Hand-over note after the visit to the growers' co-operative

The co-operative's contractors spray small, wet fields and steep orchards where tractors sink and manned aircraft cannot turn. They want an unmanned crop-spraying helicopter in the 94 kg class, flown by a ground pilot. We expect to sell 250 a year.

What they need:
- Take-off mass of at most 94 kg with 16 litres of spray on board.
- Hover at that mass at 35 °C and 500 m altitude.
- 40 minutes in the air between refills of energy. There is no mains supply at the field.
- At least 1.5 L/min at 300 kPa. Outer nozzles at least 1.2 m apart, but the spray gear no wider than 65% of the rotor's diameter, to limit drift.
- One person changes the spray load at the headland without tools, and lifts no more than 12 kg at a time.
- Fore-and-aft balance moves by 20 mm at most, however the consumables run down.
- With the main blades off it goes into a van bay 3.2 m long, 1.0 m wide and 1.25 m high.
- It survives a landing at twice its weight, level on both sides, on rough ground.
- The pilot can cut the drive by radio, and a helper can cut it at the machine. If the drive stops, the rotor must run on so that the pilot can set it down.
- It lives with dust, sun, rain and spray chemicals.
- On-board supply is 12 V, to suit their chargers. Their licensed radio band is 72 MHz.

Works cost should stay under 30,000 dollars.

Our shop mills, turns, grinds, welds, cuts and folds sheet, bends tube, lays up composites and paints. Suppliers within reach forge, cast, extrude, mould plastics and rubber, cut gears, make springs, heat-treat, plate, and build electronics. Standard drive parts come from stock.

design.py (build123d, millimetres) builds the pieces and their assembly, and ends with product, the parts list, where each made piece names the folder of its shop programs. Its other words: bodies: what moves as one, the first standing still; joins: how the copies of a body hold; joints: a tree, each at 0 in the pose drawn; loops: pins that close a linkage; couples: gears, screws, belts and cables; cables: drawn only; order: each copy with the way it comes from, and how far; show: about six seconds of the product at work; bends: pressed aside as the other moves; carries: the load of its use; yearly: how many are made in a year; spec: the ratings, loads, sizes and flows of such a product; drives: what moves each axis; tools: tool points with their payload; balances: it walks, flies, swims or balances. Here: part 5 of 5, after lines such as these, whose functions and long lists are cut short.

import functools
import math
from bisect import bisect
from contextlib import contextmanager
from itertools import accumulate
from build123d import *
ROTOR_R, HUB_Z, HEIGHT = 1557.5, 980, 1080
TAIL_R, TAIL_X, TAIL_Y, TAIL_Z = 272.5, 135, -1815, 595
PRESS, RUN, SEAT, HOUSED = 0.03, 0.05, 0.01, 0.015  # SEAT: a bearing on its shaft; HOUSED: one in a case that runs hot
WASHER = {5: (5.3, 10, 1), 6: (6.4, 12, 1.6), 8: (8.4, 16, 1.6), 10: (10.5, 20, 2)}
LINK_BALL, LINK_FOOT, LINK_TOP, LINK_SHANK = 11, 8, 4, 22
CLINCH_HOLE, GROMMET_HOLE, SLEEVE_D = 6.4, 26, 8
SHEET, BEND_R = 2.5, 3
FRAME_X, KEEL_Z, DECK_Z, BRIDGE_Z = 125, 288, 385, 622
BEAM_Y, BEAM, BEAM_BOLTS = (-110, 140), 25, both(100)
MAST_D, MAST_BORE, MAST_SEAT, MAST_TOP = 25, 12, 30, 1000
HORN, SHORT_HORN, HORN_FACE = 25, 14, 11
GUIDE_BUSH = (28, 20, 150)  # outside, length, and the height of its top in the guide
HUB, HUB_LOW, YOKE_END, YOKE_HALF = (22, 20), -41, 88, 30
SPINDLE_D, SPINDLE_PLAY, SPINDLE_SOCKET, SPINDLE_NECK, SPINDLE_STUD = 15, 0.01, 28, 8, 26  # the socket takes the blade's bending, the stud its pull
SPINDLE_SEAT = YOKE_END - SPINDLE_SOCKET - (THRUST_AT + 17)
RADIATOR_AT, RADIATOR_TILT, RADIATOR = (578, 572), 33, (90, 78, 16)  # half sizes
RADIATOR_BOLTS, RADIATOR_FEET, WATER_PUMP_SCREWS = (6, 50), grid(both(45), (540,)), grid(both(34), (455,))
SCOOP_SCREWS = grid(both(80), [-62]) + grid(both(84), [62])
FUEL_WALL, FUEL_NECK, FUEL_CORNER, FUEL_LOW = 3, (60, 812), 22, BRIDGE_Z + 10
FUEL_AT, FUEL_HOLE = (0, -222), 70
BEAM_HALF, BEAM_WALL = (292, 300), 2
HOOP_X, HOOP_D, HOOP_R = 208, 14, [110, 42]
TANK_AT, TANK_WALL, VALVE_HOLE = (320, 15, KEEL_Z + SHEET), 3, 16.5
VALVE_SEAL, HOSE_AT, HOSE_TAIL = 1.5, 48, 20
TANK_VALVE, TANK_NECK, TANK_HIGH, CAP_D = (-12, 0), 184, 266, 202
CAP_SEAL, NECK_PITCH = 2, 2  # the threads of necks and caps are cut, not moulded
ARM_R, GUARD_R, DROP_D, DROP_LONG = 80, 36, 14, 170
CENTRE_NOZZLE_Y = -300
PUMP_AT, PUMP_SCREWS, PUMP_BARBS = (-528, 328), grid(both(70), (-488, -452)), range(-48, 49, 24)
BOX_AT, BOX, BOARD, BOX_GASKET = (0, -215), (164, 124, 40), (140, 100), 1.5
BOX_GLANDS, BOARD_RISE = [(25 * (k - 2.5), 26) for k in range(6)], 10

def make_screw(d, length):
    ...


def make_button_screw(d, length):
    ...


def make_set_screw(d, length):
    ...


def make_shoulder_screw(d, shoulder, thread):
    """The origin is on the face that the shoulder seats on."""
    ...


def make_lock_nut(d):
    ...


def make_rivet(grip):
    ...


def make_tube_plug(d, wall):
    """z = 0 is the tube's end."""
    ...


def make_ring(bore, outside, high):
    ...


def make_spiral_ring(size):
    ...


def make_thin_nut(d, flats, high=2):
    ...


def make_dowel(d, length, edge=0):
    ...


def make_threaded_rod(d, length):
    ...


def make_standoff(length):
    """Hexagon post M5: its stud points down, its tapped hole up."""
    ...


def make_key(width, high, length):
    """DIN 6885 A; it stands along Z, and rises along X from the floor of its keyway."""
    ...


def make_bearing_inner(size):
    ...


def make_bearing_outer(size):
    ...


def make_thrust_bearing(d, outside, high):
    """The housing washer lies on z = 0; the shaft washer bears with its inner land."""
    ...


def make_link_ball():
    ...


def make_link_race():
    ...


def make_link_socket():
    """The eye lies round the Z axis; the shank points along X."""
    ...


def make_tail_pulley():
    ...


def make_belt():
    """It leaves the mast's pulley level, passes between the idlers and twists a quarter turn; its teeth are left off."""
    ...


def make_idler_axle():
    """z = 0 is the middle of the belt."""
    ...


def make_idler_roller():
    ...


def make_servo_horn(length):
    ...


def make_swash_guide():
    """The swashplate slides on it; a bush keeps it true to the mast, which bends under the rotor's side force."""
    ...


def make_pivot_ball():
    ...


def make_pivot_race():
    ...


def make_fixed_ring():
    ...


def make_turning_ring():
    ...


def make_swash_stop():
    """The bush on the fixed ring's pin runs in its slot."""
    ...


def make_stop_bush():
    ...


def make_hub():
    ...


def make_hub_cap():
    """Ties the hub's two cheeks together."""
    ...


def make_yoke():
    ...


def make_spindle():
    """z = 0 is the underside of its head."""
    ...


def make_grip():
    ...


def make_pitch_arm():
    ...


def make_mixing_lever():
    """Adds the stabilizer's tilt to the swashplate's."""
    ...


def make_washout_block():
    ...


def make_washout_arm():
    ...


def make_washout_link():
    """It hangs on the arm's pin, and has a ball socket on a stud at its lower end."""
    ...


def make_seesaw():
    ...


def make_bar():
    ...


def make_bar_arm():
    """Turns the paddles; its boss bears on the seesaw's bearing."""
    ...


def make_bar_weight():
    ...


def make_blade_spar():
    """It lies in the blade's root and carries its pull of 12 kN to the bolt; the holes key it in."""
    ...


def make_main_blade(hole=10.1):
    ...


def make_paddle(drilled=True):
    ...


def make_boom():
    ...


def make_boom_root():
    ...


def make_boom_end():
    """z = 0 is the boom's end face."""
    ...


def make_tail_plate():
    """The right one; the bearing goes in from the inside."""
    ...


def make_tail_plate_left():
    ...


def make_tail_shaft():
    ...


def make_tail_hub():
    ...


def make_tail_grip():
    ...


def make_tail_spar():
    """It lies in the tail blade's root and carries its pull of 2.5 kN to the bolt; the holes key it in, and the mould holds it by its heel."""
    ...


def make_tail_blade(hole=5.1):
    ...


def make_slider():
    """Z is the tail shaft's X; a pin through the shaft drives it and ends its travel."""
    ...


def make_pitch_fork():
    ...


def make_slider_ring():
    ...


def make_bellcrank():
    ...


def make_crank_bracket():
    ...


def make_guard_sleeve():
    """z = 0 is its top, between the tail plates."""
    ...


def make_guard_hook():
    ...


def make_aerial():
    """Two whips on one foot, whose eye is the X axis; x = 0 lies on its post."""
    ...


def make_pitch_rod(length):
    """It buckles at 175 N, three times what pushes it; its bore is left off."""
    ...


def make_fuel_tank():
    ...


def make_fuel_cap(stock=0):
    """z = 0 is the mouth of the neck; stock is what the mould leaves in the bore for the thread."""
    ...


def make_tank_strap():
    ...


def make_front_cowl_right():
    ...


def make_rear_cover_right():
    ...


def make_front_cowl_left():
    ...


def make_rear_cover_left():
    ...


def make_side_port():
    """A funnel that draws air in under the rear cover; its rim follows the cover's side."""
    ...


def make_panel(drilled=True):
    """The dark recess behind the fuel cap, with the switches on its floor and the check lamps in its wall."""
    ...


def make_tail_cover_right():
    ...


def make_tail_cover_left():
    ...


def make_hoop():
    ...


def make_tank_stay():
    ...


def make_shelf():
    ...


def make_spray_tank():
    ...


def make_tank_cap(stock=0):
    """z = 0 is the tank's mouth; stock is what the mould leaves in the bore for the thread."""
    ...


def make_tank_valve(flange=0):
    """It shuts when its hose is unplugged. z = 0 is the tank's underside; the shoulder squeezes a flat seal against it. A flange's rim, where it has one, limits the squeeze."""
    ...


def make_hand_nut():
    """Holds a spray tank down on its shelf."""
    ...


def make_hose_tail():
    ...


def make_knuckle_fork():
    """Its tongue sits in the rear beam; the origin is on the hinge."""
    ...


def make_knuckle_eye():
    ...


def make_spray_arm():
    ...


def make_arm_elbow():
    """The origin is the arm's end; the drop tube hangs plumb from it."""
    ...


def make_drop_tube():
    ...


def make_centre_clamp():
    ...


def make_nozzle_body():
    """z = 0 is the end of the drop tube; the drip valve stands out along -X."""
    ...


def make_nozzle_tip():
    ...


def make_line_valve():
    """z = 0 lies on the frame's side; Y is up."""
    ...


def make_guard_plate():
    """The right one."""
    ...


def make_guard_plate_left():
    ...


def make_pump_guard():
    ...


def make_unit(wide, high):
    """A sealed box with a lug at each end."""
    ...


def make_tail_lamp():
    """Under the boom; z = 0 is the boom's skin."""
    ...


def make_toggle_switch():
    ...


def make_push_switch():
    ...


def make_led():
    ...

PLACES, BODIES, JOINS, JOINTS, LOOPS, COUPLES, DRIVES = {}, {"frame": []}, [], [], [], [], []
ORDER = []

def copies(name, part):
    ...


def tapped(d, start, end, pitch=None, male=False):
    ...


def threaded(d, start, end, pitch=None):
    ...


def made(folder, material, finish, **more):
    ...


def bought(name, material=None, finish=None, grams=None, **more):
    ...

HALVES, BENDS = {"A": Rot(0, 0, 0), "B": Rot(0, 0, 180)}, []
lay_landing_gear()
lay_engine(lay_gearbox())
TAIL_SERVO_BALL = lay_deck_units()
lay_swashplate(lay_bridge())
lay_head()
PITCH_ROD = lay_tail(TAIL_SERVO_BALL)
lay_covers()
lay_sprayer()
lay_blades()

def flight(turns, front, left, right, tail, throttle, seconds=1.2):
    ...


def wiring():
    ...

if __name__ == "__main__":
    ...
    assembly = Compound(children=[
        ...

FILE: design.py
        *copies("Swash guide", make_swash_guide()),  # Swash guide
        *copies("Guide bush", make_ring(MAST_D, GUIDE_BUSH[0] - 0.04, GUIDE_BUSH[1])),  # Guide bush
        *copies("Servo horn", make_servo_horn(HORN)),  # Servo horn
        *copies("Idler axle", make_idler_axle()),  # Idler axle
        *copies("Idler roller", make_idler_roller()),  # Idler roller
        *copies("Receiver", make_unit(48, 24)),  # Receiver
        *copies("Regulator", make_unit(56, 26)),  # Regulator
        *copies("Ignition unit", make_unit(56, 34)),  # Ignition unit
        *copies("Starter relay", make_unit(40, 32)),  # Starter relay
        *copies("Rod M4x168", make_threaded_rod(4, 168)),  # Rod M4x168
        *copies("Link ball", make_link_ball()),  # Link ball
        *copies("Link socket", make_link_socket()),  # Link socket
        *copies("Thin nut M4", make_thin_nut(4, 7)),  # Thin nut M4
        *copies("Screw M4x20", make_screw(4, 20)),  # Screw M4x20
        *copies("Fixed ring", make_fixed_ring()),  # Fixed ring
        *copies("Pivot ball", make_pivot_ball()),  # Pivot ball
        *copies("Pivot race", make_pivot_race()),  # Pivot race
        *copies("Dowel 5x50", make_dowel(5, 50)),  # Dowel 5x50
        *copies("Bearing 6810 inner", make_bearing_inner("6810")),  # Bearing 6810 inner
        *copies("Bearing 6810 outer", make_bearing_outer("6810")),  # Bearing 6810 outer
        *copies("Turning ring", make_turning_ring()),  # Turning ring
        *copies("Retaining ring 65", make_spiral_ring(65)),  # Retaining ring 65
        *copies("Retaining ring 50", make_spiral_ring(50)),  # Retaining ring 50
        *copies("Swash stop", make_swash_stop()),  # Swash stop
        *copies("Stop bush", make_stop_bush()),  # Stop bush
        *copies("Rod M4x139", make_threaded_rod(4, 139)),  # Rod M4x139
        *copies("Washout block", make_washout_block()),  # Washout block
        *copies("Washout arm", make_washout_arm()),  # Washout arm
        *copies("Shoulder screw 6x8.2", make_shoulder_screw(6, 8.2, 5)),  # Shoulder screw 6x8.2
        *copies("Washout link", make_washout_link()),  # Washout link
        *copies("Rod M4x30", make_threaded_rod(4, 30)),  # Rod M4x30
        *copies("Hub", make_hub()),  # Hub
        *copies("Dowel 4x80", make_dowel(4, 80)),  # Dowel 4x80
        *copies("Screw M8x55", make_screw(8, 55)),  # Screw M8x55
        *copies("Yoke", make_yoke()),  # Yoke
        *copies("Teeter bush", make_ring(10.03, 12 + PRESS, 9.8)),  # Teeter bush
        *copies("Dowel 10x60", make_dowel(10, 60)),  # Dowel 10x60
        *copies("Set screw M6x20", make_set_screw(6, 20)),  # Set screw M6x20
        *copies("Seesaw", make_seesaw()),  # Seesaw
        *copies("Bearing 688 inner", make_bearing_inner("688")),  # Bearing 688 inner
        *copies("Bearing 688 outer", make_bearing_outer("688")),  # Bearing 688 outer
        *copies("Stabilizer bar", make_bar()),  # Stabilizer bar
        *copies("Hub cap", make_hub_cap()),  # Hub cap
        *copies("Bar arm", make_bar_arm()),  # Bar arm
        *copies("Set screw M4x6", make_set_screw(4, 6)),  # Set screw M4x6
        *copies("Bar weight", make_bar_weight()),  # Bar weight
        *copies("Paddle", make_paddle()),  # Paddle
        *copies("Dowel 3x12", make_dowel(3, 12)),  # Dowel 3x12
        *copies("Grip", make_grip()),  # Grip
        *copies("Bearing 6902 inner", make_bearing_inner("6902")),  # Bearing 6902 inner
        *copies("Bearing 6902 outer", make_bearing_outer("6902")),  # Bearing 6902 outer
        *copies("Thrust bearing 51102", make_thrust_bearing(15, 28, 9)),  # Thrust bearing 51102
        *copies("Shim ring", make_ring(15.05, 21, 1)),  # Shim ring
        *copies("Spindle", make_spindle()),  # Spindle
        *copies("Set screw M5x10", make_set_screw(5, 10)),  # Set screw M5x10
        *copies("Pitch arm", make_pitch_arm()),  # Pitch arm
        *copies("Mixing lever", make_mixing_lever()),  # Mixing lever
        *copies("Rod M4x122", make_threaded_rod(4, 122)),  # Rod M4x122
        *copies("Rod M4x132", make_threaded_rod(4, 132)),  # Rod M4x132
        *copies("Rod M4x32", make_threaded_rod(4, 32)),  # Rod M4x32
        *copies("Boom", make_boom()),  # Boom
        *copies("Boom root", make_boom_root()),  # Boom root
        *copies("Button screw M6x12", make_button_screw(6, 12)),  # Button screw M6x12
        *copies("Tail lamp", make_tail_lamp()),  # Tail lamp
        *copies("Rivet 4x8", make_rivet(8)),  # Rivet 4x8
        *copies("Button screw M6x16", make_button_screw(6, 16)),  # Button screw M6x16
        *copies("Tail shaft", make_tail_shaft()),  # Tail shaft
        *copies("Bearing 6901 inner", make_bearing_inner("6901")),  # Bearing 6901 inner
        *copies("Bearing 6901 outer", make_bearing_outer("6901")),  # Bearing 6901 outer
        *copies("Key 4x4x16", make_key(4, 4, 16)),  # Key 4x4x16
        *copies("Tail pulley", make_tail_pulley()),  # Tail pulley
        *copies("Shaft washer", make_ring(5.3, 15, 1.2)),  # Shaft washer
        *copies("Button screw M5x12", make_button_screw(5, 12)),  # Button screw M5x12
        *copies("Tail plate right", make_tail_plate()),  # Tail plate right
        *copies("Crank bracket", make_crank_bracket()),  # Crank bracket
        *copies("Guard sleeve", make_guard_sleeve()),  # Guard sleeve
        *copies("Guard hook", make_guard_hook()),  # Guard hook
        *copies("Dowel 3x20", make_dowel(3, 20)),  # Dowel 3x20
        *copies("Hoop plug", make_tube_plug(HOOP_D, 2)),  # Hoop plug
        *copies("Tail plate left", make_tail_plate_left()),  # Tail plate left
        *copies("Button screw M5x20", make_button_screw(5, 20)),  # Button screw M5x20
        *copies("Boom end", make_boom_end()),  # Boom end
        *copies("Cable sleeve", make_ring(3.1, 6.3, 8)),  # Cable sleeve
        *copies("Washer M5", make_ring(*WASHER[5])),  # Washer M5
        *copies("Tail belt", make_belt()),  # Tail belt
        *copies("Pitch rod", make_pitch_rod(PITCH_ROD)),  # Pitch rod
        *copies("Slider", make_slider()),  # Slider
        *copies("Slider ring", make_slider_ring()),  # Slider ring
        *copies("Bearing 6803 inner", make_bearing_inner("6803")),  # Bearing 6803 inner
        *copies("Bearing 6803 outer", make_bearing_outer("6803")),  # Bearing 6803 outer
        *copies("Retaining ring 26", make_spiral_ring(26)),  # Retaining ring 26
        *copies("Retaining ring 17", make_spiral_ring(17)),  # Retaining ring 17
        *copies("Pitch fork", make_pitch_fork()),  # Pitch fork
        *copies("Bellcrank", make_bellcrank()),  # Bellcrank
        *copies("Link race", make_link_race()),  # Link race
        *copies("Screw M4x18", make_screw(4, 18)),  # Screw M4x18
        *copies("Tail hub", make_tail_hub()),  # Tail hub
        *copies("Dowel 4x24", make_dowel(4, 24)),  # Dowel 4x24
        *copies("Fuel tank", make_fuel_tank()),  # Fuel tank
        *copies("Valve seal", make_ring(16, 24, VALVE_SEAL)),  # Valve seal
        *copies("Fuel valve", make_tank_valve(30)),  # Fuel valve
        *copies("Valve nut", make_thin_nut(16, 22, 6)),  # Valve nut
        *copies("Tank strap", make_tank_strap()),  # Tank strap
        *copies("Standoff M5x60", make_standoff(60)),  # Standoff M5x60
        *copies("Panel", make_panel()),  # Panel
        *copies("Main switch", make_toggle_switch()),  # Main switch
        *copies("Start button", make_push_switch()),  # Start button
        *copies("Switch nut", make_thin_nut(12, 14)),  # Switch nut
        *copies("Check lamp", make_led()),  # Check lamp
        *copies("Standoff M5x25", make_standoff(25)),  # Standoff M5x25
        *copies("Standoff M5x40", make_standoff(40)),  # Standoff M5x40
        *copies("Standoff M5x45", make_standoff(45)),  # Standoff M5x45
        *copies("Rear cover right", make_rear_cover_right()),  # Rear cover right
        *copies("Side port", make_side_port()),  # Side port
        *copies("Front cowl right", make_front_cowl_right()),  # Front cowl right
        *copies("Standoff M5x20", make_standoff(20)),  # Standoff M5x20
        *copies("Tail cover right", make_tail_cover_right()),  # Tail cover right
        *copies("Rear cover left", make_rear_cover_left()),  # Rear cover left
        *copies("Front cowl left", make_front_cowl_left()),  # Front cowl left
        *copies("Tail cover left", make_tail_cover_left()),  # Tail cover left
        *copies("Fuel cap seal", make_ring(FUEL_NECK[0] - 10, FUEL_NECK[0] - 3, CAP_SEAL)),  # Fuel cap seal
        *copies("Fuel cap", make_fuel_cap()),  # Fuel cap
        *copies("Standoff M5x35", make_standoff(35)),  # Standoff M5x35
        *copies("Aerial", make_aerial()),  # Aerial
        *copies("Screw M5x35", make_screw(5, 35)),  # Screw M5x35
        *copies("Centre clamp", make_centre_clamp()),  # Centre clamp
        *copies("Drop tube", make_drop_tube()),  # Drop tube
        *copies("Nozzle body", make_nozzle_body()),  # Nozzle body
        *copies("Nozzle tip", make_nozzle_tip()),  # Nozzle tip
        *copies("Hose tail", make_hose_tail()),  # Hose tail
        *copies("Line valve", make_line_valve()),  # Line valve
        *copies("Guard plate right", make_guard_plate()),  # Guard plate right
        *copies("Hoop", make_hoop()),  # Hoop
        *copies("Tank stay", make_tank_stay()),  # Tank stay
        *copies("Screw M4x35", make_screw(4, 35)),  # Screw M4x35
        *copies("Lock nut M4", make_lock_nut(4)),  # Lock nut M4
        *copies("Knuckle fork", make_knuckle_fork()),  # Knuckle fork
        *copies("Shelf", make_shelf()),  # Shelf
        *copies("Beam sleeve", make_ring(5.3, SLEEVE_D, BEAM - BEAM_WALL)),  # Beam sleeve
        *copies("Button screw M5x35", make_button_screw(5, 35)),  # Button screw M5x35
        *copies("Lock nut M5", make_lock_nut(5)),  # Lock nut M5
        *copies("Knuckle eye", make_knuckle_eye()),  # Knuckle eye
        *copies("Spray arm", make_spray_arm()),  # Spray arm
        *copies("Arm elbow", make_arm_elbow()),  # Arm elbow
        *copies("Screw M6x35", make_screw(6, 35)),  # Screw M6x35
        *copies("Spray tank", make_spray_tank()),  # Spray tank
        *copies("Tank valve", make_tank_valve()),  # Tank valve
        *copies("Tank cap seal", make_ring(TANK_NECK - 10, TANK_NECK - 3, CAP_SEAL)),  # Tank cap seal
        *copies("Tank cap", make_tank_cap()),  # Tank cap
        *copies("Hand nut", make_hand_nut()),  # Hand nut
        *copies("Guard plate left", make_guard_plate_left()),  # Guard plate left
        *copies("Pump guard", make_pump_guard()),  # Pump guard
        *copies("Tail grip", make_tail_grip()),  # Tail grip
        *copies("Thrust bearing F8", make_thrust_bearing(8, 16, 5)),  # Thrust bearing F8
        *copies("Spindle washer", make_ring(5.3, 11, 1.5)),  # Spindle washer
        *copies("Rod M4x22", make_threaded_rod(4, 22)),  # Rod M4x22
        *copies("Tail spar", make_tail_spar()),  # Tail spar
        *copies("Tail blade", make_tail_blade()),  # Tail blade
        *copies("Screw M5x30", make_screw(5, 30)),  # Screw M5x30
        *copies("Blade spar", make_blade_spar()),  # Blade spar
        *copies("Main blade", make_main_blade()),  # Main blade
        *copies("Screw M10x55", make_screw(10, 55)),  # Screw M10x55
        *copies("Lock nut M10", make_lock_nut(10)),  # Lock nut M10
    ])

product = {
    "name": "Unmanned crop-spraying helicopter",
    "yearly": 250,
    "pieces": {
        "Keel": made("keel", "aluminium 5052-H32", "aluminium"),
        "Arch": made("arch", "aluminium 6061-T6", "white paint"),
        "Skid": made("skid", "aluminium 6061-T6", "#c49a3c paint"),
        "Rear beam": made("rear_beam", "aluminium 6063-T6", "aluminium"),
        "Front beam": made("front_beam", "aluminium 6063-T6", "aluminium"),
        "Deck": made("deck", "aluminium 5052-H32", "aluminium"),
        "Gear case": made("gear_case", "aluminium A356", "aluminium"),
        "Countershaft": made("countershaft", "alloy steel 42CrMo4", "steel"),
        "Spur wheel": made("spur_wheel", "case-hardening steel 16MnCr5", "steel"),
        "Input shaft": made("input_shaft", "case-hardening steel 16MnCr5", "steel"),
        "Case front": made("case_front", "aluminium 6061-T6", "aluminium"),
        "Coupling hub": made("coupling_hub", "steel C45", "blackened steel"),
        "Coupling disc": made("coupling_disc", "rubber NR", "black rubber"),
        "Mast": made("mast", "alloy steel 42CrMo4", "blackened steel"),
        "Case lid": made("case_lid", "aluminium 6061-T6", "aluminium"),
        "Mast spacer": made("mast_spacer", "steel C45", "steel"),
        "Centre web": made("centre_web", "alloy steel 42CrMo4", "steel"),
        "Crank pin": made("crank_pin", "case-hardening steel 16MnCr5", "steel"),
        "Con rod": made("con_rod", "alloy steel 42CrMo4", "steel"),
        "Crank end": made("crank_end", "alloy steel 42CrMo4", "steel"),
        "Crankcase": made("crankcase", "aluminium A356", "aluminium"),
        "Foot gasket": made("foot_gasket", "copper", "copper"),
        "Piston": made("piston", "aluminium A356", "aluminium"),
        "Piston pin": made("piston_pin", "case-hardening steel 16MnCr5", "steel"),
        "Cylinder": made("cylinder", "aluminium 6061-T6", "aluminium"),
        "Head gasket": made("head_gasket", "copper", "copper"),
        "Cylinder head": made("cylinder_head", "aluminium 6061-T6", "aluminium"),
        "Clutch": made("clutch", "alloy steel 42CrMo4", "steel"),
        "Clutch drum": made("clutch_drum", "steel C45", "blackened steel"),
        "Clutch lining": made("clutch_lining", "phenolic laminate", "#6b4a2b plastic"),
        "Flywheel": made("flywheel", "steel C45", "blackened steel"),
        "Engine tray": made("engine_tray", "aluminium 5052-H32", "aluminium"),
        "Exhaust gasket": made("exhaust_gasket", "copper", "copper"),
        "Silencer shell": made("silencer_shell", "steel DC01", "black paint"),
        "Tail pipe": made("tail_pipe", "mild steel S235", "black paint"),
        "Silencer end": made("silencer_end", "steel DC01", "black paint"),
        "Exhaust pipe right": made("exhaust_pipe_right", "mild steel S235", "black paint"),
        "Exhaust flange": made("exhaust_flange", "mild steel S235", "black paint"),
        "Exhaust pipe left": made("exhaust_pipe_left", "mild steel S235", "black paint"),
        "Radiator bracket": made("radiator_bracket", "aluminium 5052-H32", "aluminium"),
        "Scoop": made("scoop", "ASA", "black plastic"),
        "Battery hatch": made("battery_hatch", "aluminium 5052-H32", "aluminium"),
        "Rubber pad": made("rubber_pad", "rubber NR", "black rubber"),
        "Battery strap": made("battery_strap", "aluminium 5052-H32", "aluminium"),
        "Control box": made("control_box", "ABS", "dark grey plastic", threads=[tapped(12, (x, BOX[1] / 2, z), (x, BOX[1] / 2 - 3.5, z), 1.5) for x, z in BOX_GLANDS]),
        "Control board": made("control_board", "FR4", "green plastic"),
        "Box gasket": made("box_gasket", "rubber EPDM", "black rubber"),
        "Box lid": made("box_lid", "aluminium 5052-H32", "aluminium"),
        "Servo mount": made("servo_mount", "aluminium 6061-T6", "aluminium"),
        "Bridge": made("bridge", "aluminium 5052-H32", "aluminium"),
        "Side frame": made("side_frame", "aluminium 5052-H32", "aluminium"),
        "Swash guide": made("swash_guide", "aluminium 7075-T6", "dark grey anodised"),
        "Fixed ring": made("fixed_ring", "aluminium 7075-T6", "black anodised"),
        "Turning ring": made("turning_ring", "aluminium 7075-T6", "black anodised"),
        "Swash stop": made("swash_stop", "aluminium 5052-H32", "aluminium"),
        "Stop bush": made("stop_bush", "acetal (POM)", "white plastic"),
        "Washout block": made("washout_block", "aluminium 7075-T6", "black anodised"),
        "Washout arm": made("washout_arm", "aluminium 7075-T6", "black anodised"),
        "Washout link": made("washout_link", "aluminium 7075-T6", "black anodised"),
        "Hub": made("hub", "aluminium 7075-T6", "black anodised"),
        "Yoke": made("yoke", "aluminium 7075-T6", "black anodised", threads=[tapped(12, (s * (YOKE_END - SPINDLE_SOCKET), 0, 0), (s * (HUB[0] + 10), 0, 0)) for s in (1, -1)]),
        "Seesaw": made("seesaw", "aluminium 7075-T6", "black anodised"),
        "Stabilizer bar": made("stabilizer_bar", "alloy steel 42CrMo4", "blackened steel"),
        "Hub cap": made("hub_cap", "aluminium 6061-T6", "black anodised"),
        "Bar arm": made("bar_arm", "aluminium 7075-T6", "black anodised"),
        "Bar weight": made("bar_weight", "free-cutting steel 11SMnPb30", "blackened steel"),
        "Paddle": made("paddle", "bakelite", "#30343c plastic"),
        "Grip": made("grip", "aluminium 7075-T6", "black anodised"),
        "Spindle": made("spindle", "alloy steel 42CrMo4", "steel", threads=[threaded(12, (0, 0, SPINDLE_SEAT - SPINDLE_NECK), (0, 0, SPINDLE_SEAT - SPINDLE_STUD))]),
        "Pitch arm": made("pitch_arm", "aluminium 7075-T6", "black anodised"),
        "Mixing lever": made("mixing_lever", "aluminium 7075-T6", "black anodised"),
        "Boom": made("boom", "PA6", "white paint"),
        "Boom root": made("boom_root", "aluminium A356", "light grey paint"),
        "Tail shaft": made("tail_shaft", "alloy steel 42CrMo4", "steel"),
        "Tail plate right": made("tail_plate_right", "aluminium 6061-T6", "black anodised"),
        "Crank bracket": made("crank_bracket", "aluminium 6061-T6", "black anodised"),
        "Guard sleeve": made("guard_sleeve", "acetal (POM)", "black plastic"),
        "Guard hook": made("guard_hook", "aluminium 6061-T6", "black paint"),
        "Tail plate left": made("tail_plate_left", "aluminium 6061-T6", "black anodised"),
        "Boom end": made("boom_end", "aluminium 6061-T6", "aluminium"),
        "Slider": made("slider", "phosphor bronze", "bronze"),
        "Slider ring": made("slider_ring", "aluminium 7075-T6", "black anodised"),
        "Pitch fork": made("pitch_fork", "aluminium 7075-T6", "black anodised"),
        "Bellcrank": made("bellcrank", "aluminium 7075-T6", "aluminium"),
        "Tail hub": made("tail_hub", "alloy steel 42CrMo4", "blackened steel"),
        "Fuel tank": made("fuel_tank", "HDPE", "#e8e4d0 plastic", threads=[threaded(FUEL_NECK[0], (*FUEL_AT, FUEL_NECK[1]), (*FUEL_AT, FUEL_NECK[1] - 20), NECK_PITCH)]),
        "Tank strap": made("tank_strap", "aluminium 5052-H32", "aluminium"),
        "Panel": made("panel", "ASA", "black plastic"),
        "Rear cover right": made("rear_cover_right", "ASA", "white plastic"),
        "Side port": made("side_port", "ASA", "black plastic"),
        "Front cowl right": made("front_cowl_right", "ASA", "white plastic"),
        "Tail cover right": made("tail_cover_right", "ASA", "#c8141e plastic"),
        "Rear cover left": made("rear_cover_left", "ASA", "white plastic"),
        "Front cowl left": made("front_cowl_left", "ASA", "white plastic"),
        "Tail cover left": made("tail_cover_left", "ASA", "#c8141e plastic"),
        "Fuel cap": made("fuel_cap", "PA6", "black plastic", threads=[tapped(FUEL_NECK[0], (0, 0, -18), (0, 0, -4), NECK_PITCH)]),
        "Centre clamp": made("centre_clamp", "PA12", "black plastic"),
        "Drop tube": made("drop_tube", "aluminium 6063-T6", "black anodised"),
        "Guard plate right": made("guard_plate_right", "aluminium 5052-H32", "aluminium"),
        "Hoop": made("hoop", "aluminium 6061-T4", "aluminium"),
        "Tank stay": made("tank_stay", "aluminium 6061-T6", "black anodised"),
        "Knuckle fork": made("knuckle_fork", "aluminium 6061-T6", "black anodised"),
        "Shelf": made("shelf", "aluminium 5052-H32", "aluminium"),
        "Knuckle eye": made("knuckle_eye", "aluminium 6061-T6", "black anodised"),
        "Spray arm": made("spray_arm", "aluminium 6061-T4", "aluminium"),
        "Arm elbow": made("arm_elbow", "PA12", "black plastic"),
        "Spray tank": made("spray_tank", "HDPE", "#efe9d2 plastic", threads=[threaded(TANK_NECK, (0, 0, TANK_HIGH), (0, 0, TANK_HIGH - 23), NECK_PITCH)]),
        "Tank cap": made("tank_cap", "PP", "#d81e24 plastic", threads=[tapped(TANK_NECK, (0, 0, -22), (0, 0, -4), NECK_PITCH)]),
        "Guard plate left": made("guard_plate_left", "aluminium 5052-H32", "aluminium"),
        "Pump guard": made("pump_guard", "aluminium 6061-T4", "aluminium"),
        "Tail grip": made("tail_grip", "aluminium 7075-T6", "black anodised"),
        "Tail spar": made("tail_spar", "aluminium 7075-T6", "aluminium"),
        "Tail blade": made("tail_blade", "bakelite", "black plastic"),
        "Blade spar": made("blade_spar", "aluminium 7075-T6", "aluminium"),
        "Main blade": made("main_blade", "bakelite", "white paint"),
        "Clinch nut M5": bought("CLINCH M5"),
        "Screw M8x30": bought("ISO4762 M8x30"),
        "Lock nut M8": bought("ISO7040 M8"),
        "Washer M6": bought("ISO7089 M6"),
        "Skid plug": bought("ribbed end plug for tube 20 x 2", "rubber", "black rubber", 2.5),
        "Skid sleeve": bought("spacer sleeve 6.2 x 8 x 20", "stainless steel", "steel", 3),
        "Button screw M6x35": bought("ISO7380 M6x35"),
        "Screw M6x16": bought("ISO4762 M6x16"),
        "Lock nut M6": bought("ISO7040 M6"),
        "Grommet": bought("open grommet for a 26 hole in 2.5 sheet", "rubber", "black rubber", 2),
        "Rivet 4x5": bought("RIVET 4x5"),
        "Bearing 6005 inner": bought("BEARING 6005"),
        "Bearing 6005 outer": bought("BEARING 6005"),
        "Key 8x7x20": bought("parallel key DIN 6885 A 8 x 7 x 20", "steel", "steel", 8.3),
        "Bearing 6004 inner": bought("BEARING 6004"),
        "Bearing 6004 outer": bought("BEARING 6004"),
        "Bearing 6205 inner": bought("BEARING 6205"),
        "Bearing 6205 outer": bought("BEARING 6205"),
        "Key 5x5x22": bought("parallel key DIN 6885 A 5 x 5 x 22", "steel", "steel", 4.1),
        "Bevel pinion": bought("stock bevel pinion, module 3, 15 teeth, carburised, bore 16 with keyway", "steel", "steel", 160),
        "Pinion washer": bought("shaft end washer DIN 440 6.4 x 22 x 2.5", "steel", "steel", 7),
        "Bearing 6202 inner": bought("BEARING 6202"),
        "Bearing 6202 outer": bought("BEARING 6202"),
        "Dowel 5x16": bought("ISO2338 5x16"),
        "Screw M5x16": bought("ISO4762 M5x16"),
        "Seal 20x35": bought("rotary shaft seal 20 x 35 x 7, NBR", "rubber", "black rubber", 8),
        "Key 6x4x12": bought("parallel key DIN 6885-3 A 6 x 4 x 12", "steel", "steel", 2),
        "Freewheel": bought("one-way sprag bearing CSK20P, 50 N m, keyway in the bore", "bearing steel", "steel", 110),
        "Dowel 8x20": bought("ISO2338 8x20"),
        "End cap": bought("sealing end cap 28 x 4, NBR on a steel cup", "rubber", "black rubber", 5),
        "Seal 30x47": bought("rotary shaft seal 30 x 47 x 7, NBR", "rubber", "black rubber", 12),
        "Breather": bought("breather plug M10", "brass", "brass", 18, threads=[threaded(10, (0, 0, 0), (0, 0, -6))]),
        "Key 8x7x32": bought("parallel key DIN 6885 A 8 x 7 x 32", "steel", "steel", 13.3),
        "Crown wheel": bought("stock bevel gear, module 3, 45 teeth, carburised, bore 25 with keyway", "steel", "steel", 1250),
        "Screw M6x20": bought("ISO4762 M6x20"),
        "Mast nut": bought("self-locking shaft nut KM4, M20 x 1", "steel", "steel", 20, threads=[tapped(20, (0, 0, 0), (0, 0, 6), 1)]),
        "Drain plug": bought("magnetic screw plug DIN 908 M36 x 1.5 with its seal", "steel", "zinc steel", 110, threads=[threaded(36, (0, 0, 0), (0, 0, -9), 1.5)]),
        "Mast pulley": bought("timing pulley HTD 5M, 96 teeth, 15 mm belt, bore 30, keyway", "aluminium", "aluminium", 480, threads=[tapped(6, (0, 24, -26), (0, 15, -26))]),
        "Set screw M6x10": bought("ISO4026 M6x10"),
        "Screw M8x20": bought("ISO4762 M8x20"),
        "Big end bearing": bought("needle bearing HK2016, 20 x 26 x 16", "bearing steel", "steel", 17),
        "Small end bearing": bought("needle bearing HK1416, 14 x 20 x 16", "bearing steel", "steel", 13),
        "Dowel 5x14": bought("ISO2338 5x14"),
        "Screw M6x70": bought("ISO4762 M6x70"),
        "Seal 25x40": bought("rotary shaft seal 25 x 40 x 7, FKM", "rubber", "black rubber", 9),
        "Pin clip": bought("internal circlip DIN 472 14 x 1", "spring steel", "blackened steel", 0.5, flexible=True),
        "Piston ring": bought("piston ring 56 x 1.5", "spring steel", "steel", 4, flexible=True),
        "Screw M8x130": bought("ISO4762 M8x130"),
        "Spark plug": bought("spark plug M14 x 1.25 with shielded cap", "steel", "black rubber", 85, threads=[threaded(14, (0, 0, 0), (0, 0, -18), 1.25)]),
        "Hose nipple": bought("banjo fitting M10 with hollow bolt, 8 mm hose", "brass", "brass", 24, threads=[threaded(10, (0, 0, 0), (0, 0, -9))]),
        "Bearing 6805 inner": bought("BEARING 6805"),
        "Bearing 6805 outer": bought("BEARING 6805"),
        "Generator stator": bought("flywheel generator stator 12 V 200 W, 12 poles, with ignition pickup", "steel", "copper", 330),
        "Screw M4x16": bought("ISO4762 M4x16"),
        "Magnet ring": bought("bonded magnet ring 93 x 101 x 14, 12 poles", "ferrite", "dark grey plastic", 95),
        "End washer": bought("shaft end washer 6.6 x 28 x 3", "steel", "steel", 13),
        "Starter": bought("geared starter 12 V 400 W, 8 N m at stall, with inertia pinion, module 2", "steel", "black paint", 1150),
        "Screw M5x25": bought("ISO4762 M5x25"),
        "Carburettor": bought("diaphragm carburettor 28 mm with reed block, gasket, fuel pump and air cleaner", "aluminium", "aluminium", 780),
        "Throttle lever": bought("diaphragm carburettor 28 mm with reed block, gasket, fuel pump and air cleaner", "steel", "zinc steel", 30, threads=[tapped(4, (0, 0, HORN), (8, 0, HORN))]),
        "Engine mount": bought("rubber buffer B 30 x 30, M8, 70 Shore A", "rubber", "black rubber", 45, threads=[tapped(8, (0, 0, 0), (0, 0, 10)), threaded(8, (0, 0, 30), (0, 0, 42))]),
        "Screw M8x12": bought("ISO4762 M8x12"),
        "Screw M5x10": bought("ISO4762 M5x10"),
        "Water pump": bought("brushless coolant pump 12 V 25 W", "PPS", "black plastic", 380),
        "Radiator": bought("brazed aluminium radiator 180 x 156 x 32, with 90 kPa cap and its coolant", "aluminium", "black paint", 1700, threads=[tapped(5, (s * RADIATOR[0], y, 0), (s * (RADIATOR[0] - 12), y, 0)) for s in (1, -1) for y in RADIATOR_BOLTS] + [tapped(4, (*p, RADIATOR[2]), (*p, RADIATOR[2] - 10)) for p in SCOOP_SCREWS]),
        "Screw M5x12": bought("ISO4762 M5x12"),
        "Screw M4x12": bought("ISO4762 M4x12"),
        "Battery": bought("sealed lead battery 12 V 7 Ah, 100 A cranking", "ABS", "black plastic", 2400),
        "Button screw M5x8": bought("ISO7380 M5x8"),
        "Spray pump": bought("twin piston pump 12 V 60 W, 2 L/min at 300 kPa", "aluminium", "black paint", 2600, threads=[tapped(5, (x, y - PUMP_AT[0], DECK_Z - SHEET - PUMP_AT[1]), (x, y - PUMP_AT[0], DECK_Z - SHEET - PUMP_AT[1] - 12)) for x, y in PUMP_SCREWS]),
        "Cable gland": bought("GLAND M12"),
        "Sealing washer": bought("sealing washer M5, nylon", "PA6", "white plastic", 0.1),
        "Button screw M5x10": bought("ISO7380 M5x10"),
        "Tapping screw 2.9x9.5": bought("TAPPING 2.9x9.5"),
        "Attitude unit": bought("attitude sensor, three gyros and three accelerometers on dampers, 5 V, serial", "aluminium", "dark grey paint", 520),
        "Servo case": bought("sealed servo actuator 12 V, 5 N m, 400 deg/s, steel gears, potentiometer", "aluminium", "black plastic", 250),
        "Short servo horn": bought("sealed servo actuator 12 V, 5 N m, 400 deg/s, steel gears, potentiometer", "aluminium", "aluminium", 11, threads=[tapped(4, (HORN_FACE, -SHORT_HORN, 0), (3, -SHORT_HORN, 0))]),
        "Guide bush": bought("oil-filled sintered bush 25 x 28 x 20", "bronze", "bronze", 17),
        "Servo horn": bought("sealed servo actuator 12 V, 5 N m, 400 deg/s, steel gears, potentiometer", "aluminium", "aluminium", 14, threads=[tapped(4, (HORN_FACE, -HORN, 0), (3, -HORN, 0))]),
        "Idler axle": bought("belt idler 30 x 20 on sealed bearings, with post M6", "steel", "zinc steel", 40, threads=[tapped(6, (0, 0, BRIDGE_Z - SHEET - TAIL_Z), (0, 0, BRIDGE_Z - SHEET - TAIL_Z - 16))]),
        "Idler roller": bought("belt idler 30 x 20 on sealed bearings, with post M6", "aluminium", "aluminium", 45),
        "Receiver": bought("radio receiver 72 MHz, 5 V, with fail-safe", "ABS", "black plastic", 110),
        "Regulator": bought("rectifier and regulator 14.2 V 15 A", "aluminium", "aluminium", 240),
        "Ignition unit": bought("twin-spark ignition unit 12 V 2 A with coil, kill input and open-collector tacho output", "PBT", "black plastic", 380),
        "Starter relay": bought("starter relay 12 V 100 A with main fuse 20 A", "PBT", "black plastic", 130),
        "Rod M4x168": bought("ROD M4x168"),
        "Link ball": bought("ball link M4, 11 mm ball, 28 degrees of tilt", "stainless steel", "chrome", 3.5),
        "Link socket": bought("ball link M4, 11 mm ball, 28 degrees of tilt", "PA6-GF30", "black plastic", 1.5, threads=[tapped(4, (LINK_SHANK, 0, 0), (LINK_SHANK - 11, 0, 0))]),
        "Thin nut M4": bought("ISO4035 M4"),
        "Screw M4x20": bought("ISO4762 M4x20"),
        "Pivot ball": bought("spherical plain bearing 30 x 44, PTFE-lined bore, 15 degrees of tilt", "steel", "chrome", 60),
        "Pivot race": bought("spherical plain bearing 30 x 44, PTFE-lined bore, 15 degrees of tilt", "steel", "steel", 28),
        "Dowel 5x50": bought("ISO2338 5x50"),
        "Bearing 6810 inner": bought("thin-section ball bearing 6810-2RS, 50 x 65 x 7", "bearing steel", "steel", 26),
        "Bearing 6810 outer": bought("thin-section ball bearing 6810-2RS, 50 x 65 x 7", "bearing steel", "steel", 26),
        "Retaining ring 65": bought("spiral retaining ring, light series, for a bore of 65, 0.8 thick", "spring steel", "steel", 4.9, flexible=True),
        "Retaining ring 50": bought("spiral retaining ring, light series, for a shaft of 50, 0.8 thick", "spring steel", "steel", 4.1, flexible=True),
        "Rod M4x139": bought("ROD M4x139"),
        "Shoulder screw 6x8.2": bought("precision shoulder screw 6 x 8.2, M5", "stainless steel", "steel", 6, threads=[threaded(5, (0, 0, 0), (0, 0, -7))]),
        "Rod M4x30": bought("ROD M4x30"),
        "Dowel 4x80": bought("ISO2338 4x80"),
        "Screw M8x55": bought("ISO4762 M8x55"),
        "Teeter bush": bought("wrapped PTFE bush 10 x 12 x 10", "steel", "steel", 2.5),
        "Dowel 10x60": bought("ISO2338 10x60"),
        "Set screw M6x20": bought("ISO4026 M6x20"),
        "Bearing 688 inner": bought("BEARING 688"),
        "Bearing 688 outer": bought("BEARING 688"),
        "Set screw M4x6": bought("ISO4026 M4x6"),
        "Dowel 3x12": bought("ISO2338 3x12"),
        "Bearing 6902 inner": bought("BEARING 6902"),
        "Bearing 6902 outer": bought("BEARING 6902"),

        "Thrust bearing 51102": bought("thrust ball bearing 51102, 15 x 28 x 9, 16.8 kN static", "bearing steel", "steel", 23),
        "Shim ring": bought("shim ring DIN 988 15 x 21 x 1", "steel", "steel", 1.3),
        "Set screw M5x10": bought("ISO4026 M5x10"),
        "Rod M4x122": bought("ROD M4x122"),
        "Rod M4x132": bought("ROD M4x132"),
        "Rod M4x32": bought("ROD M4x32"),
        "Button screw M6x12": bought("ISO7380 M6x12"),
        "Tail lamp": bought("warning lamp 12 V 10 W with compass sensor", "PC", "black plastic", 180),
        "Rivet 4x8": bought("RIVET 4x8"),
        "Button screw M6x16": bought("ISO7380 M6x16"),
        "Bearing 6901 inner": bought("BEARING 6901"),
        "Bearing 6901 outer": bought("BEARING 6901"),
        "Key 4x4x16": bought("parallel key DIN 6885 A 4 x 4 x 16", "steel", "steel", 1.9),
        "Tail pulley": bought("timing pulley HTD 5M, 16 teeth, 15 mm belt, bore 12, keyway", "steel", "steel", 55),
        "Shaft washer": bought("large washer ISO 7093 M5", "steel", "zinc steel", 1.5),
        "Button screw M5x12": bought("ISO7380 M5x12"),
        "Dowel 3x20": bought("ISO2338 3x20"),
        "Hoop plug": bought("ribbed end plug for tube 14 x 2", "rubber", "black rubber", 1),
        "Button screw M5x20": bought("ISO7380 M5x20"),
        "Cable sleeve": bought("rubber cable sleeve 3 x 6.3 x 8", "rubber", "black rubber", 0.3),
        "Washer M5": bought("ISO7089 M5"),
        "Tail belt": bought("timing belt HTD 5M, 15 wide, endless, 3925 long, 310 N working pull", "rubber", "black rubber", 200, flexible=True),
        "Pitch rod": bought("carbon push rod, tube 10 x 8, with bonded M4 studs", "carbon fibre", "black plastic", 62, threads=[threaded(4, (0, 0, 0), (0, 0, -12)), threaded(4, (0, 0, 12 - PITCH_ROD), (0, 0, -PITCH_ROD))]),
        "Bearing 6803 inner": bought("BEARING 6803"),
        "Bearing 6803 outer": bought("BEARING 6803"),
        "Retaining ring 26": bought("spiral retaining ring, light series, for a bore of 26, 0.5 thick", "spring steel", "steel", 0.7, flexible=True),
        "Retaining ring 17": bought("spiral retaining ring, light series, for a shaft of 17, 0.5 thick", "spring steel", "steel", 0.4, flexible=True),
        "Link race": bought("ball link M4, 11 mm ball, 28 degrees of tilt", "bronze", "bronze", 2.5),
        "Screw M4x18": bought("ISO4762 M4x18"),
        "Dowel 4x24": bought("ISO2338 4x24"),
        "Valve seal": bought("flat seal 16 x 24 x 1.5, FKM", "rubber", "black rubber", 0.7),
        "Fuel valve": bought("self-closing fuel coupling M16 x 1.5 with filter, FKM seals, 6 mm hose", "acetal", "black plastic", 24, threads=[threaded(16, (0, 0, 0), (0, 0, 11), 1.5)]),
        "Valve nut": bought("back nut M16 x 1.5", "stainless steel", "steel", 10, threads=[tapped(16, (0, 0, 0), (0, 0, 6), 1.5)]),
        "Standoff M5x60": bought("hexagon standoff M5 x 60, male and female", "aluminium", "aluminium", 13.7, threads=[threaded(5, (0, 0, 0), (0, 0, -6)), tapped(5, (0, 0, 60), (0, 0, 48))]),
        "Main switch": bought("sealed toggle switch 12 V 20 A, bush M12 x 0.75", "PA6", "chrome", 25, threads=[threaded(12, (0, 0, 8), (0, 0, -3), 0.75)]),
        "Start button": bought("sealed push button 12 V 5 A, bush M12 x 0.75", "PA6", "red plastic", 12, threads=[threaded(12, (0, 0, 7), (0, 0, -3), 0.75)]),
        "Switch nut": bought("panel nut M12 x 0.75", "brass", "chrome", 1, threads=[tapped(12, (0, 0, 0), (0, 0, 2), 0.75)]),
        "Check lamp": bought("LED 5"),
        "Standoff M5x25": bought("hexagon standoff M5 x 25, male and female", "aluminium", "aluminium", 6.0, threads=[threaded(5, (0, 0, 0), (0, 0, -6)), tapped(5, (0, 0, 25), (0, 0, 13))]),
        "Standoff M5x40": bought("hexagon standoff M5 x 40, male and female", "aluminium", "aluminium", 9.3, threads=[threaded(5, (0, 0, 0), (0, 0, -6)), tapped(5, (0, 0, 40), (0, 0, 28))]),
        "Standoff M5x45": bought("hexagon standoff M5 x 45, male and female", "aluminium", "aluminium", 10.4, threads=[threaded(5, (0, 0, 0), (0, 0, -6)), tapped(5, (0, 0, 45), (0, 0, 33))]),
        "Standoff M5x20": bought("hexagon standoff M5 x 20, male and female", "aluminium", "aluminium", 4.9, threads=[threaded(5, (0, 0, 0), (0, 0, -6)), tapped(5, (0, 0, 20), (0, 0, 8))]),
        "Fuel cap seal": bought("flat seal 50 x 57 x 2, FKM", "rubber", "black rubber", 2),
        "Standoff M5x35": bought("hexagon standoff M5 x 35, male and female", "aluminium", "aluminium", 8.2, threads=[threaded(5, (0, 0, 0), (0, 0, -6)), tapped(5, (0, 0, 35), (0, 0, 23))]),
        "Aerial": bought("dipole aerial 72 MHz, two loaded glass-fibre whips on one foot", "PA6", "#e6e2d6 plastic", 70),
        "Screw M5x35": bought("ISO4762 M5x35"),
        "Nozzle body": bought("nozzle body with diaphragm drip valve, for 14 mm tube", "PA6", "black plastic", 24),
        "Nozzle tip": bought("flat-fan nozzle 80 degrees, 0.6 L/min at 300 kPa, in its bayonet cap", "acetal", "#e8b414 plastic", 6),
        "Hose tail": bought("hose tail for 6 mm hose, with plain 9 mm spigot", "stainless steel", "steel", 5),
        "Line valve": bought("twin hand valve with line filter and bleed, 6 mm hose", "PP", "black plastic", 190),
        "Screw M4x35": bought("ISO4762 M4x35"),
        "Lock nut M4": bought("ISO10511 M4"),
        "Beam sleeve": bought("spacer sleeve 5.3 x 8 x 23", "aluminium", "aluminium", 2),
        "Button screw M5x35": bought("ISO7380 M5x35"),
        "Lock nut M5": bought("ISO7040 M5"),
        "Screw M6x35": bought("ISO4762 M6x35"),
        "Tank valve": bought("self-closing bulkhead coupling M16 x 1.5 and M24 x 1.5, FKM seals, 6 mm hose", "acetal", "#d8d8d0 plastic", 24, threads=[threaded(16, (0, 0, 0), (0, 0, 11), 1.5), threaded(24, (0, 0, -2), (0, 0, -16), 1.5)]),
        "Tank cap seal": bought("flat seal 174 x 181 x 2, FKM", "rubber", "black rubber", 7),
        "Hand nut": bought("fluted hand nut M24 x 1.5, self-locking", "PA6", "black plastic", 13, threads=[tapped(24, (0, 0, 0), (0, 0, 12), 1.5)]),
        "Thrust bearing F8": bought("thrust ball bearing F8-16M, 8 x 16 x 5, 4.9 kN static", "bearing steel", "steel", 4),
        "Spindle washer": bought("hardened washer 5.3 x 11 x 1.5", "steel", "steel", 1),
        "Rod M4x22": bought("ROD M4x22"),
        "Screw M5x30": bought("ISO4762 M5x30"),
        "Screw M10x55": bought("ISO4762 M10x55"),
        "Lock nut M10": bought("ISO7040 M10"),
    },
    "bodies": BODIES,
    # Screws and set screws without a lock nut are set with thread-locker, the joint faces of gearbox and crankcase with sealant, and hoses have ear clamps; none is listed
    # Dowels are m6 in reamed holes and are drawn at their nominal size
    "joins": JOINS,
    "joints": JOINTS,
    "loops": LOOPS,
    "couples": COUPLES,
    "bends": BENDS,
    # The engine's 25 N m at 6300 rpm reach the mast through 7.5 to 1. The controller shares the swash servos' travel between collective and cyclic.
    "drives": [{"joint": "main rotor", "by": ["Crankcase-1", "Crank end-1"], "rated": 110, "peak": 175, "speed": 5040}] + DRIVES,
    # Rails. Battery, 12 V 7 Ah: starter by its relay, 80 A. Through the relay's 20 A fuse it is charged at 14.2 V 15 A by the flywheel's stator and the regulator.
    # Behind the fuse and the main switch: ignition, 2 A, the coolant pump on the ignition's terminal, 2 A, and the board's 12 V, which feeds the five servos (J3 to J7, 1.5 A each at peak),
    # the spray pump (Q1, J2, 5 A) and the tail lamp (Q2, J11, 0.8 A). The board's 5 V, 0.5 A: receiver (J8), attitude unit (J9), compass (J11), check lamps (J13).
    # The start button closes the relay. The main switch cuts ignition and servos; by radio, Q3 earths the ignition's kill input (J12).
    # The same lead brings the ignition's tacho pulses to J12, by which the throttle servo governs the rotor's speed.
    # A lead with several cores is one cable
    "cables": wiring(),
    "tools": [{"on": f"Shelf-{k}", "at": [side * TANK_AT[0], TANK_AT[1], TANK_AT[2] + 120], "payload_kg": 8} for k, side in ((1, 1), (2, -1))],
    "carries": [{"on": [f"Shelf-{k}"], "newtons": 100} for k in (1, 2)],
    "balances": True,
    "order": ORDER,
    "show": [flight(1, -14, -14, -14, 0, 20), flight(2, 22, 22, 22, 18, 34), flight(3, -10, 18, 18, 0, 30), flight(4, 8, 24, -8, -18, 30), flight(5, 0, 0, 0, 0, 0)],
    "spec": {"grams": 67000, "size": [None, None, HEIGHT], "volts": 12,
             "flows": [{"of": "water", "bar": 3, "bore": 1, "in": [0, CENTRE_NOZZLE_Y - DROP_D / 2 - HOSE_TAIL + 2, KEEL_Z - 2 - HOSE_AT], "out": [0, CENTRE_NOZZLE_Y, KEEL_Z - DROP_LONG - 22]}],
             "loads": [{"joint": "main rotor", "newton_metres": 175}, {"joint": "tail rotor", "newton_metres": 4}]},
}
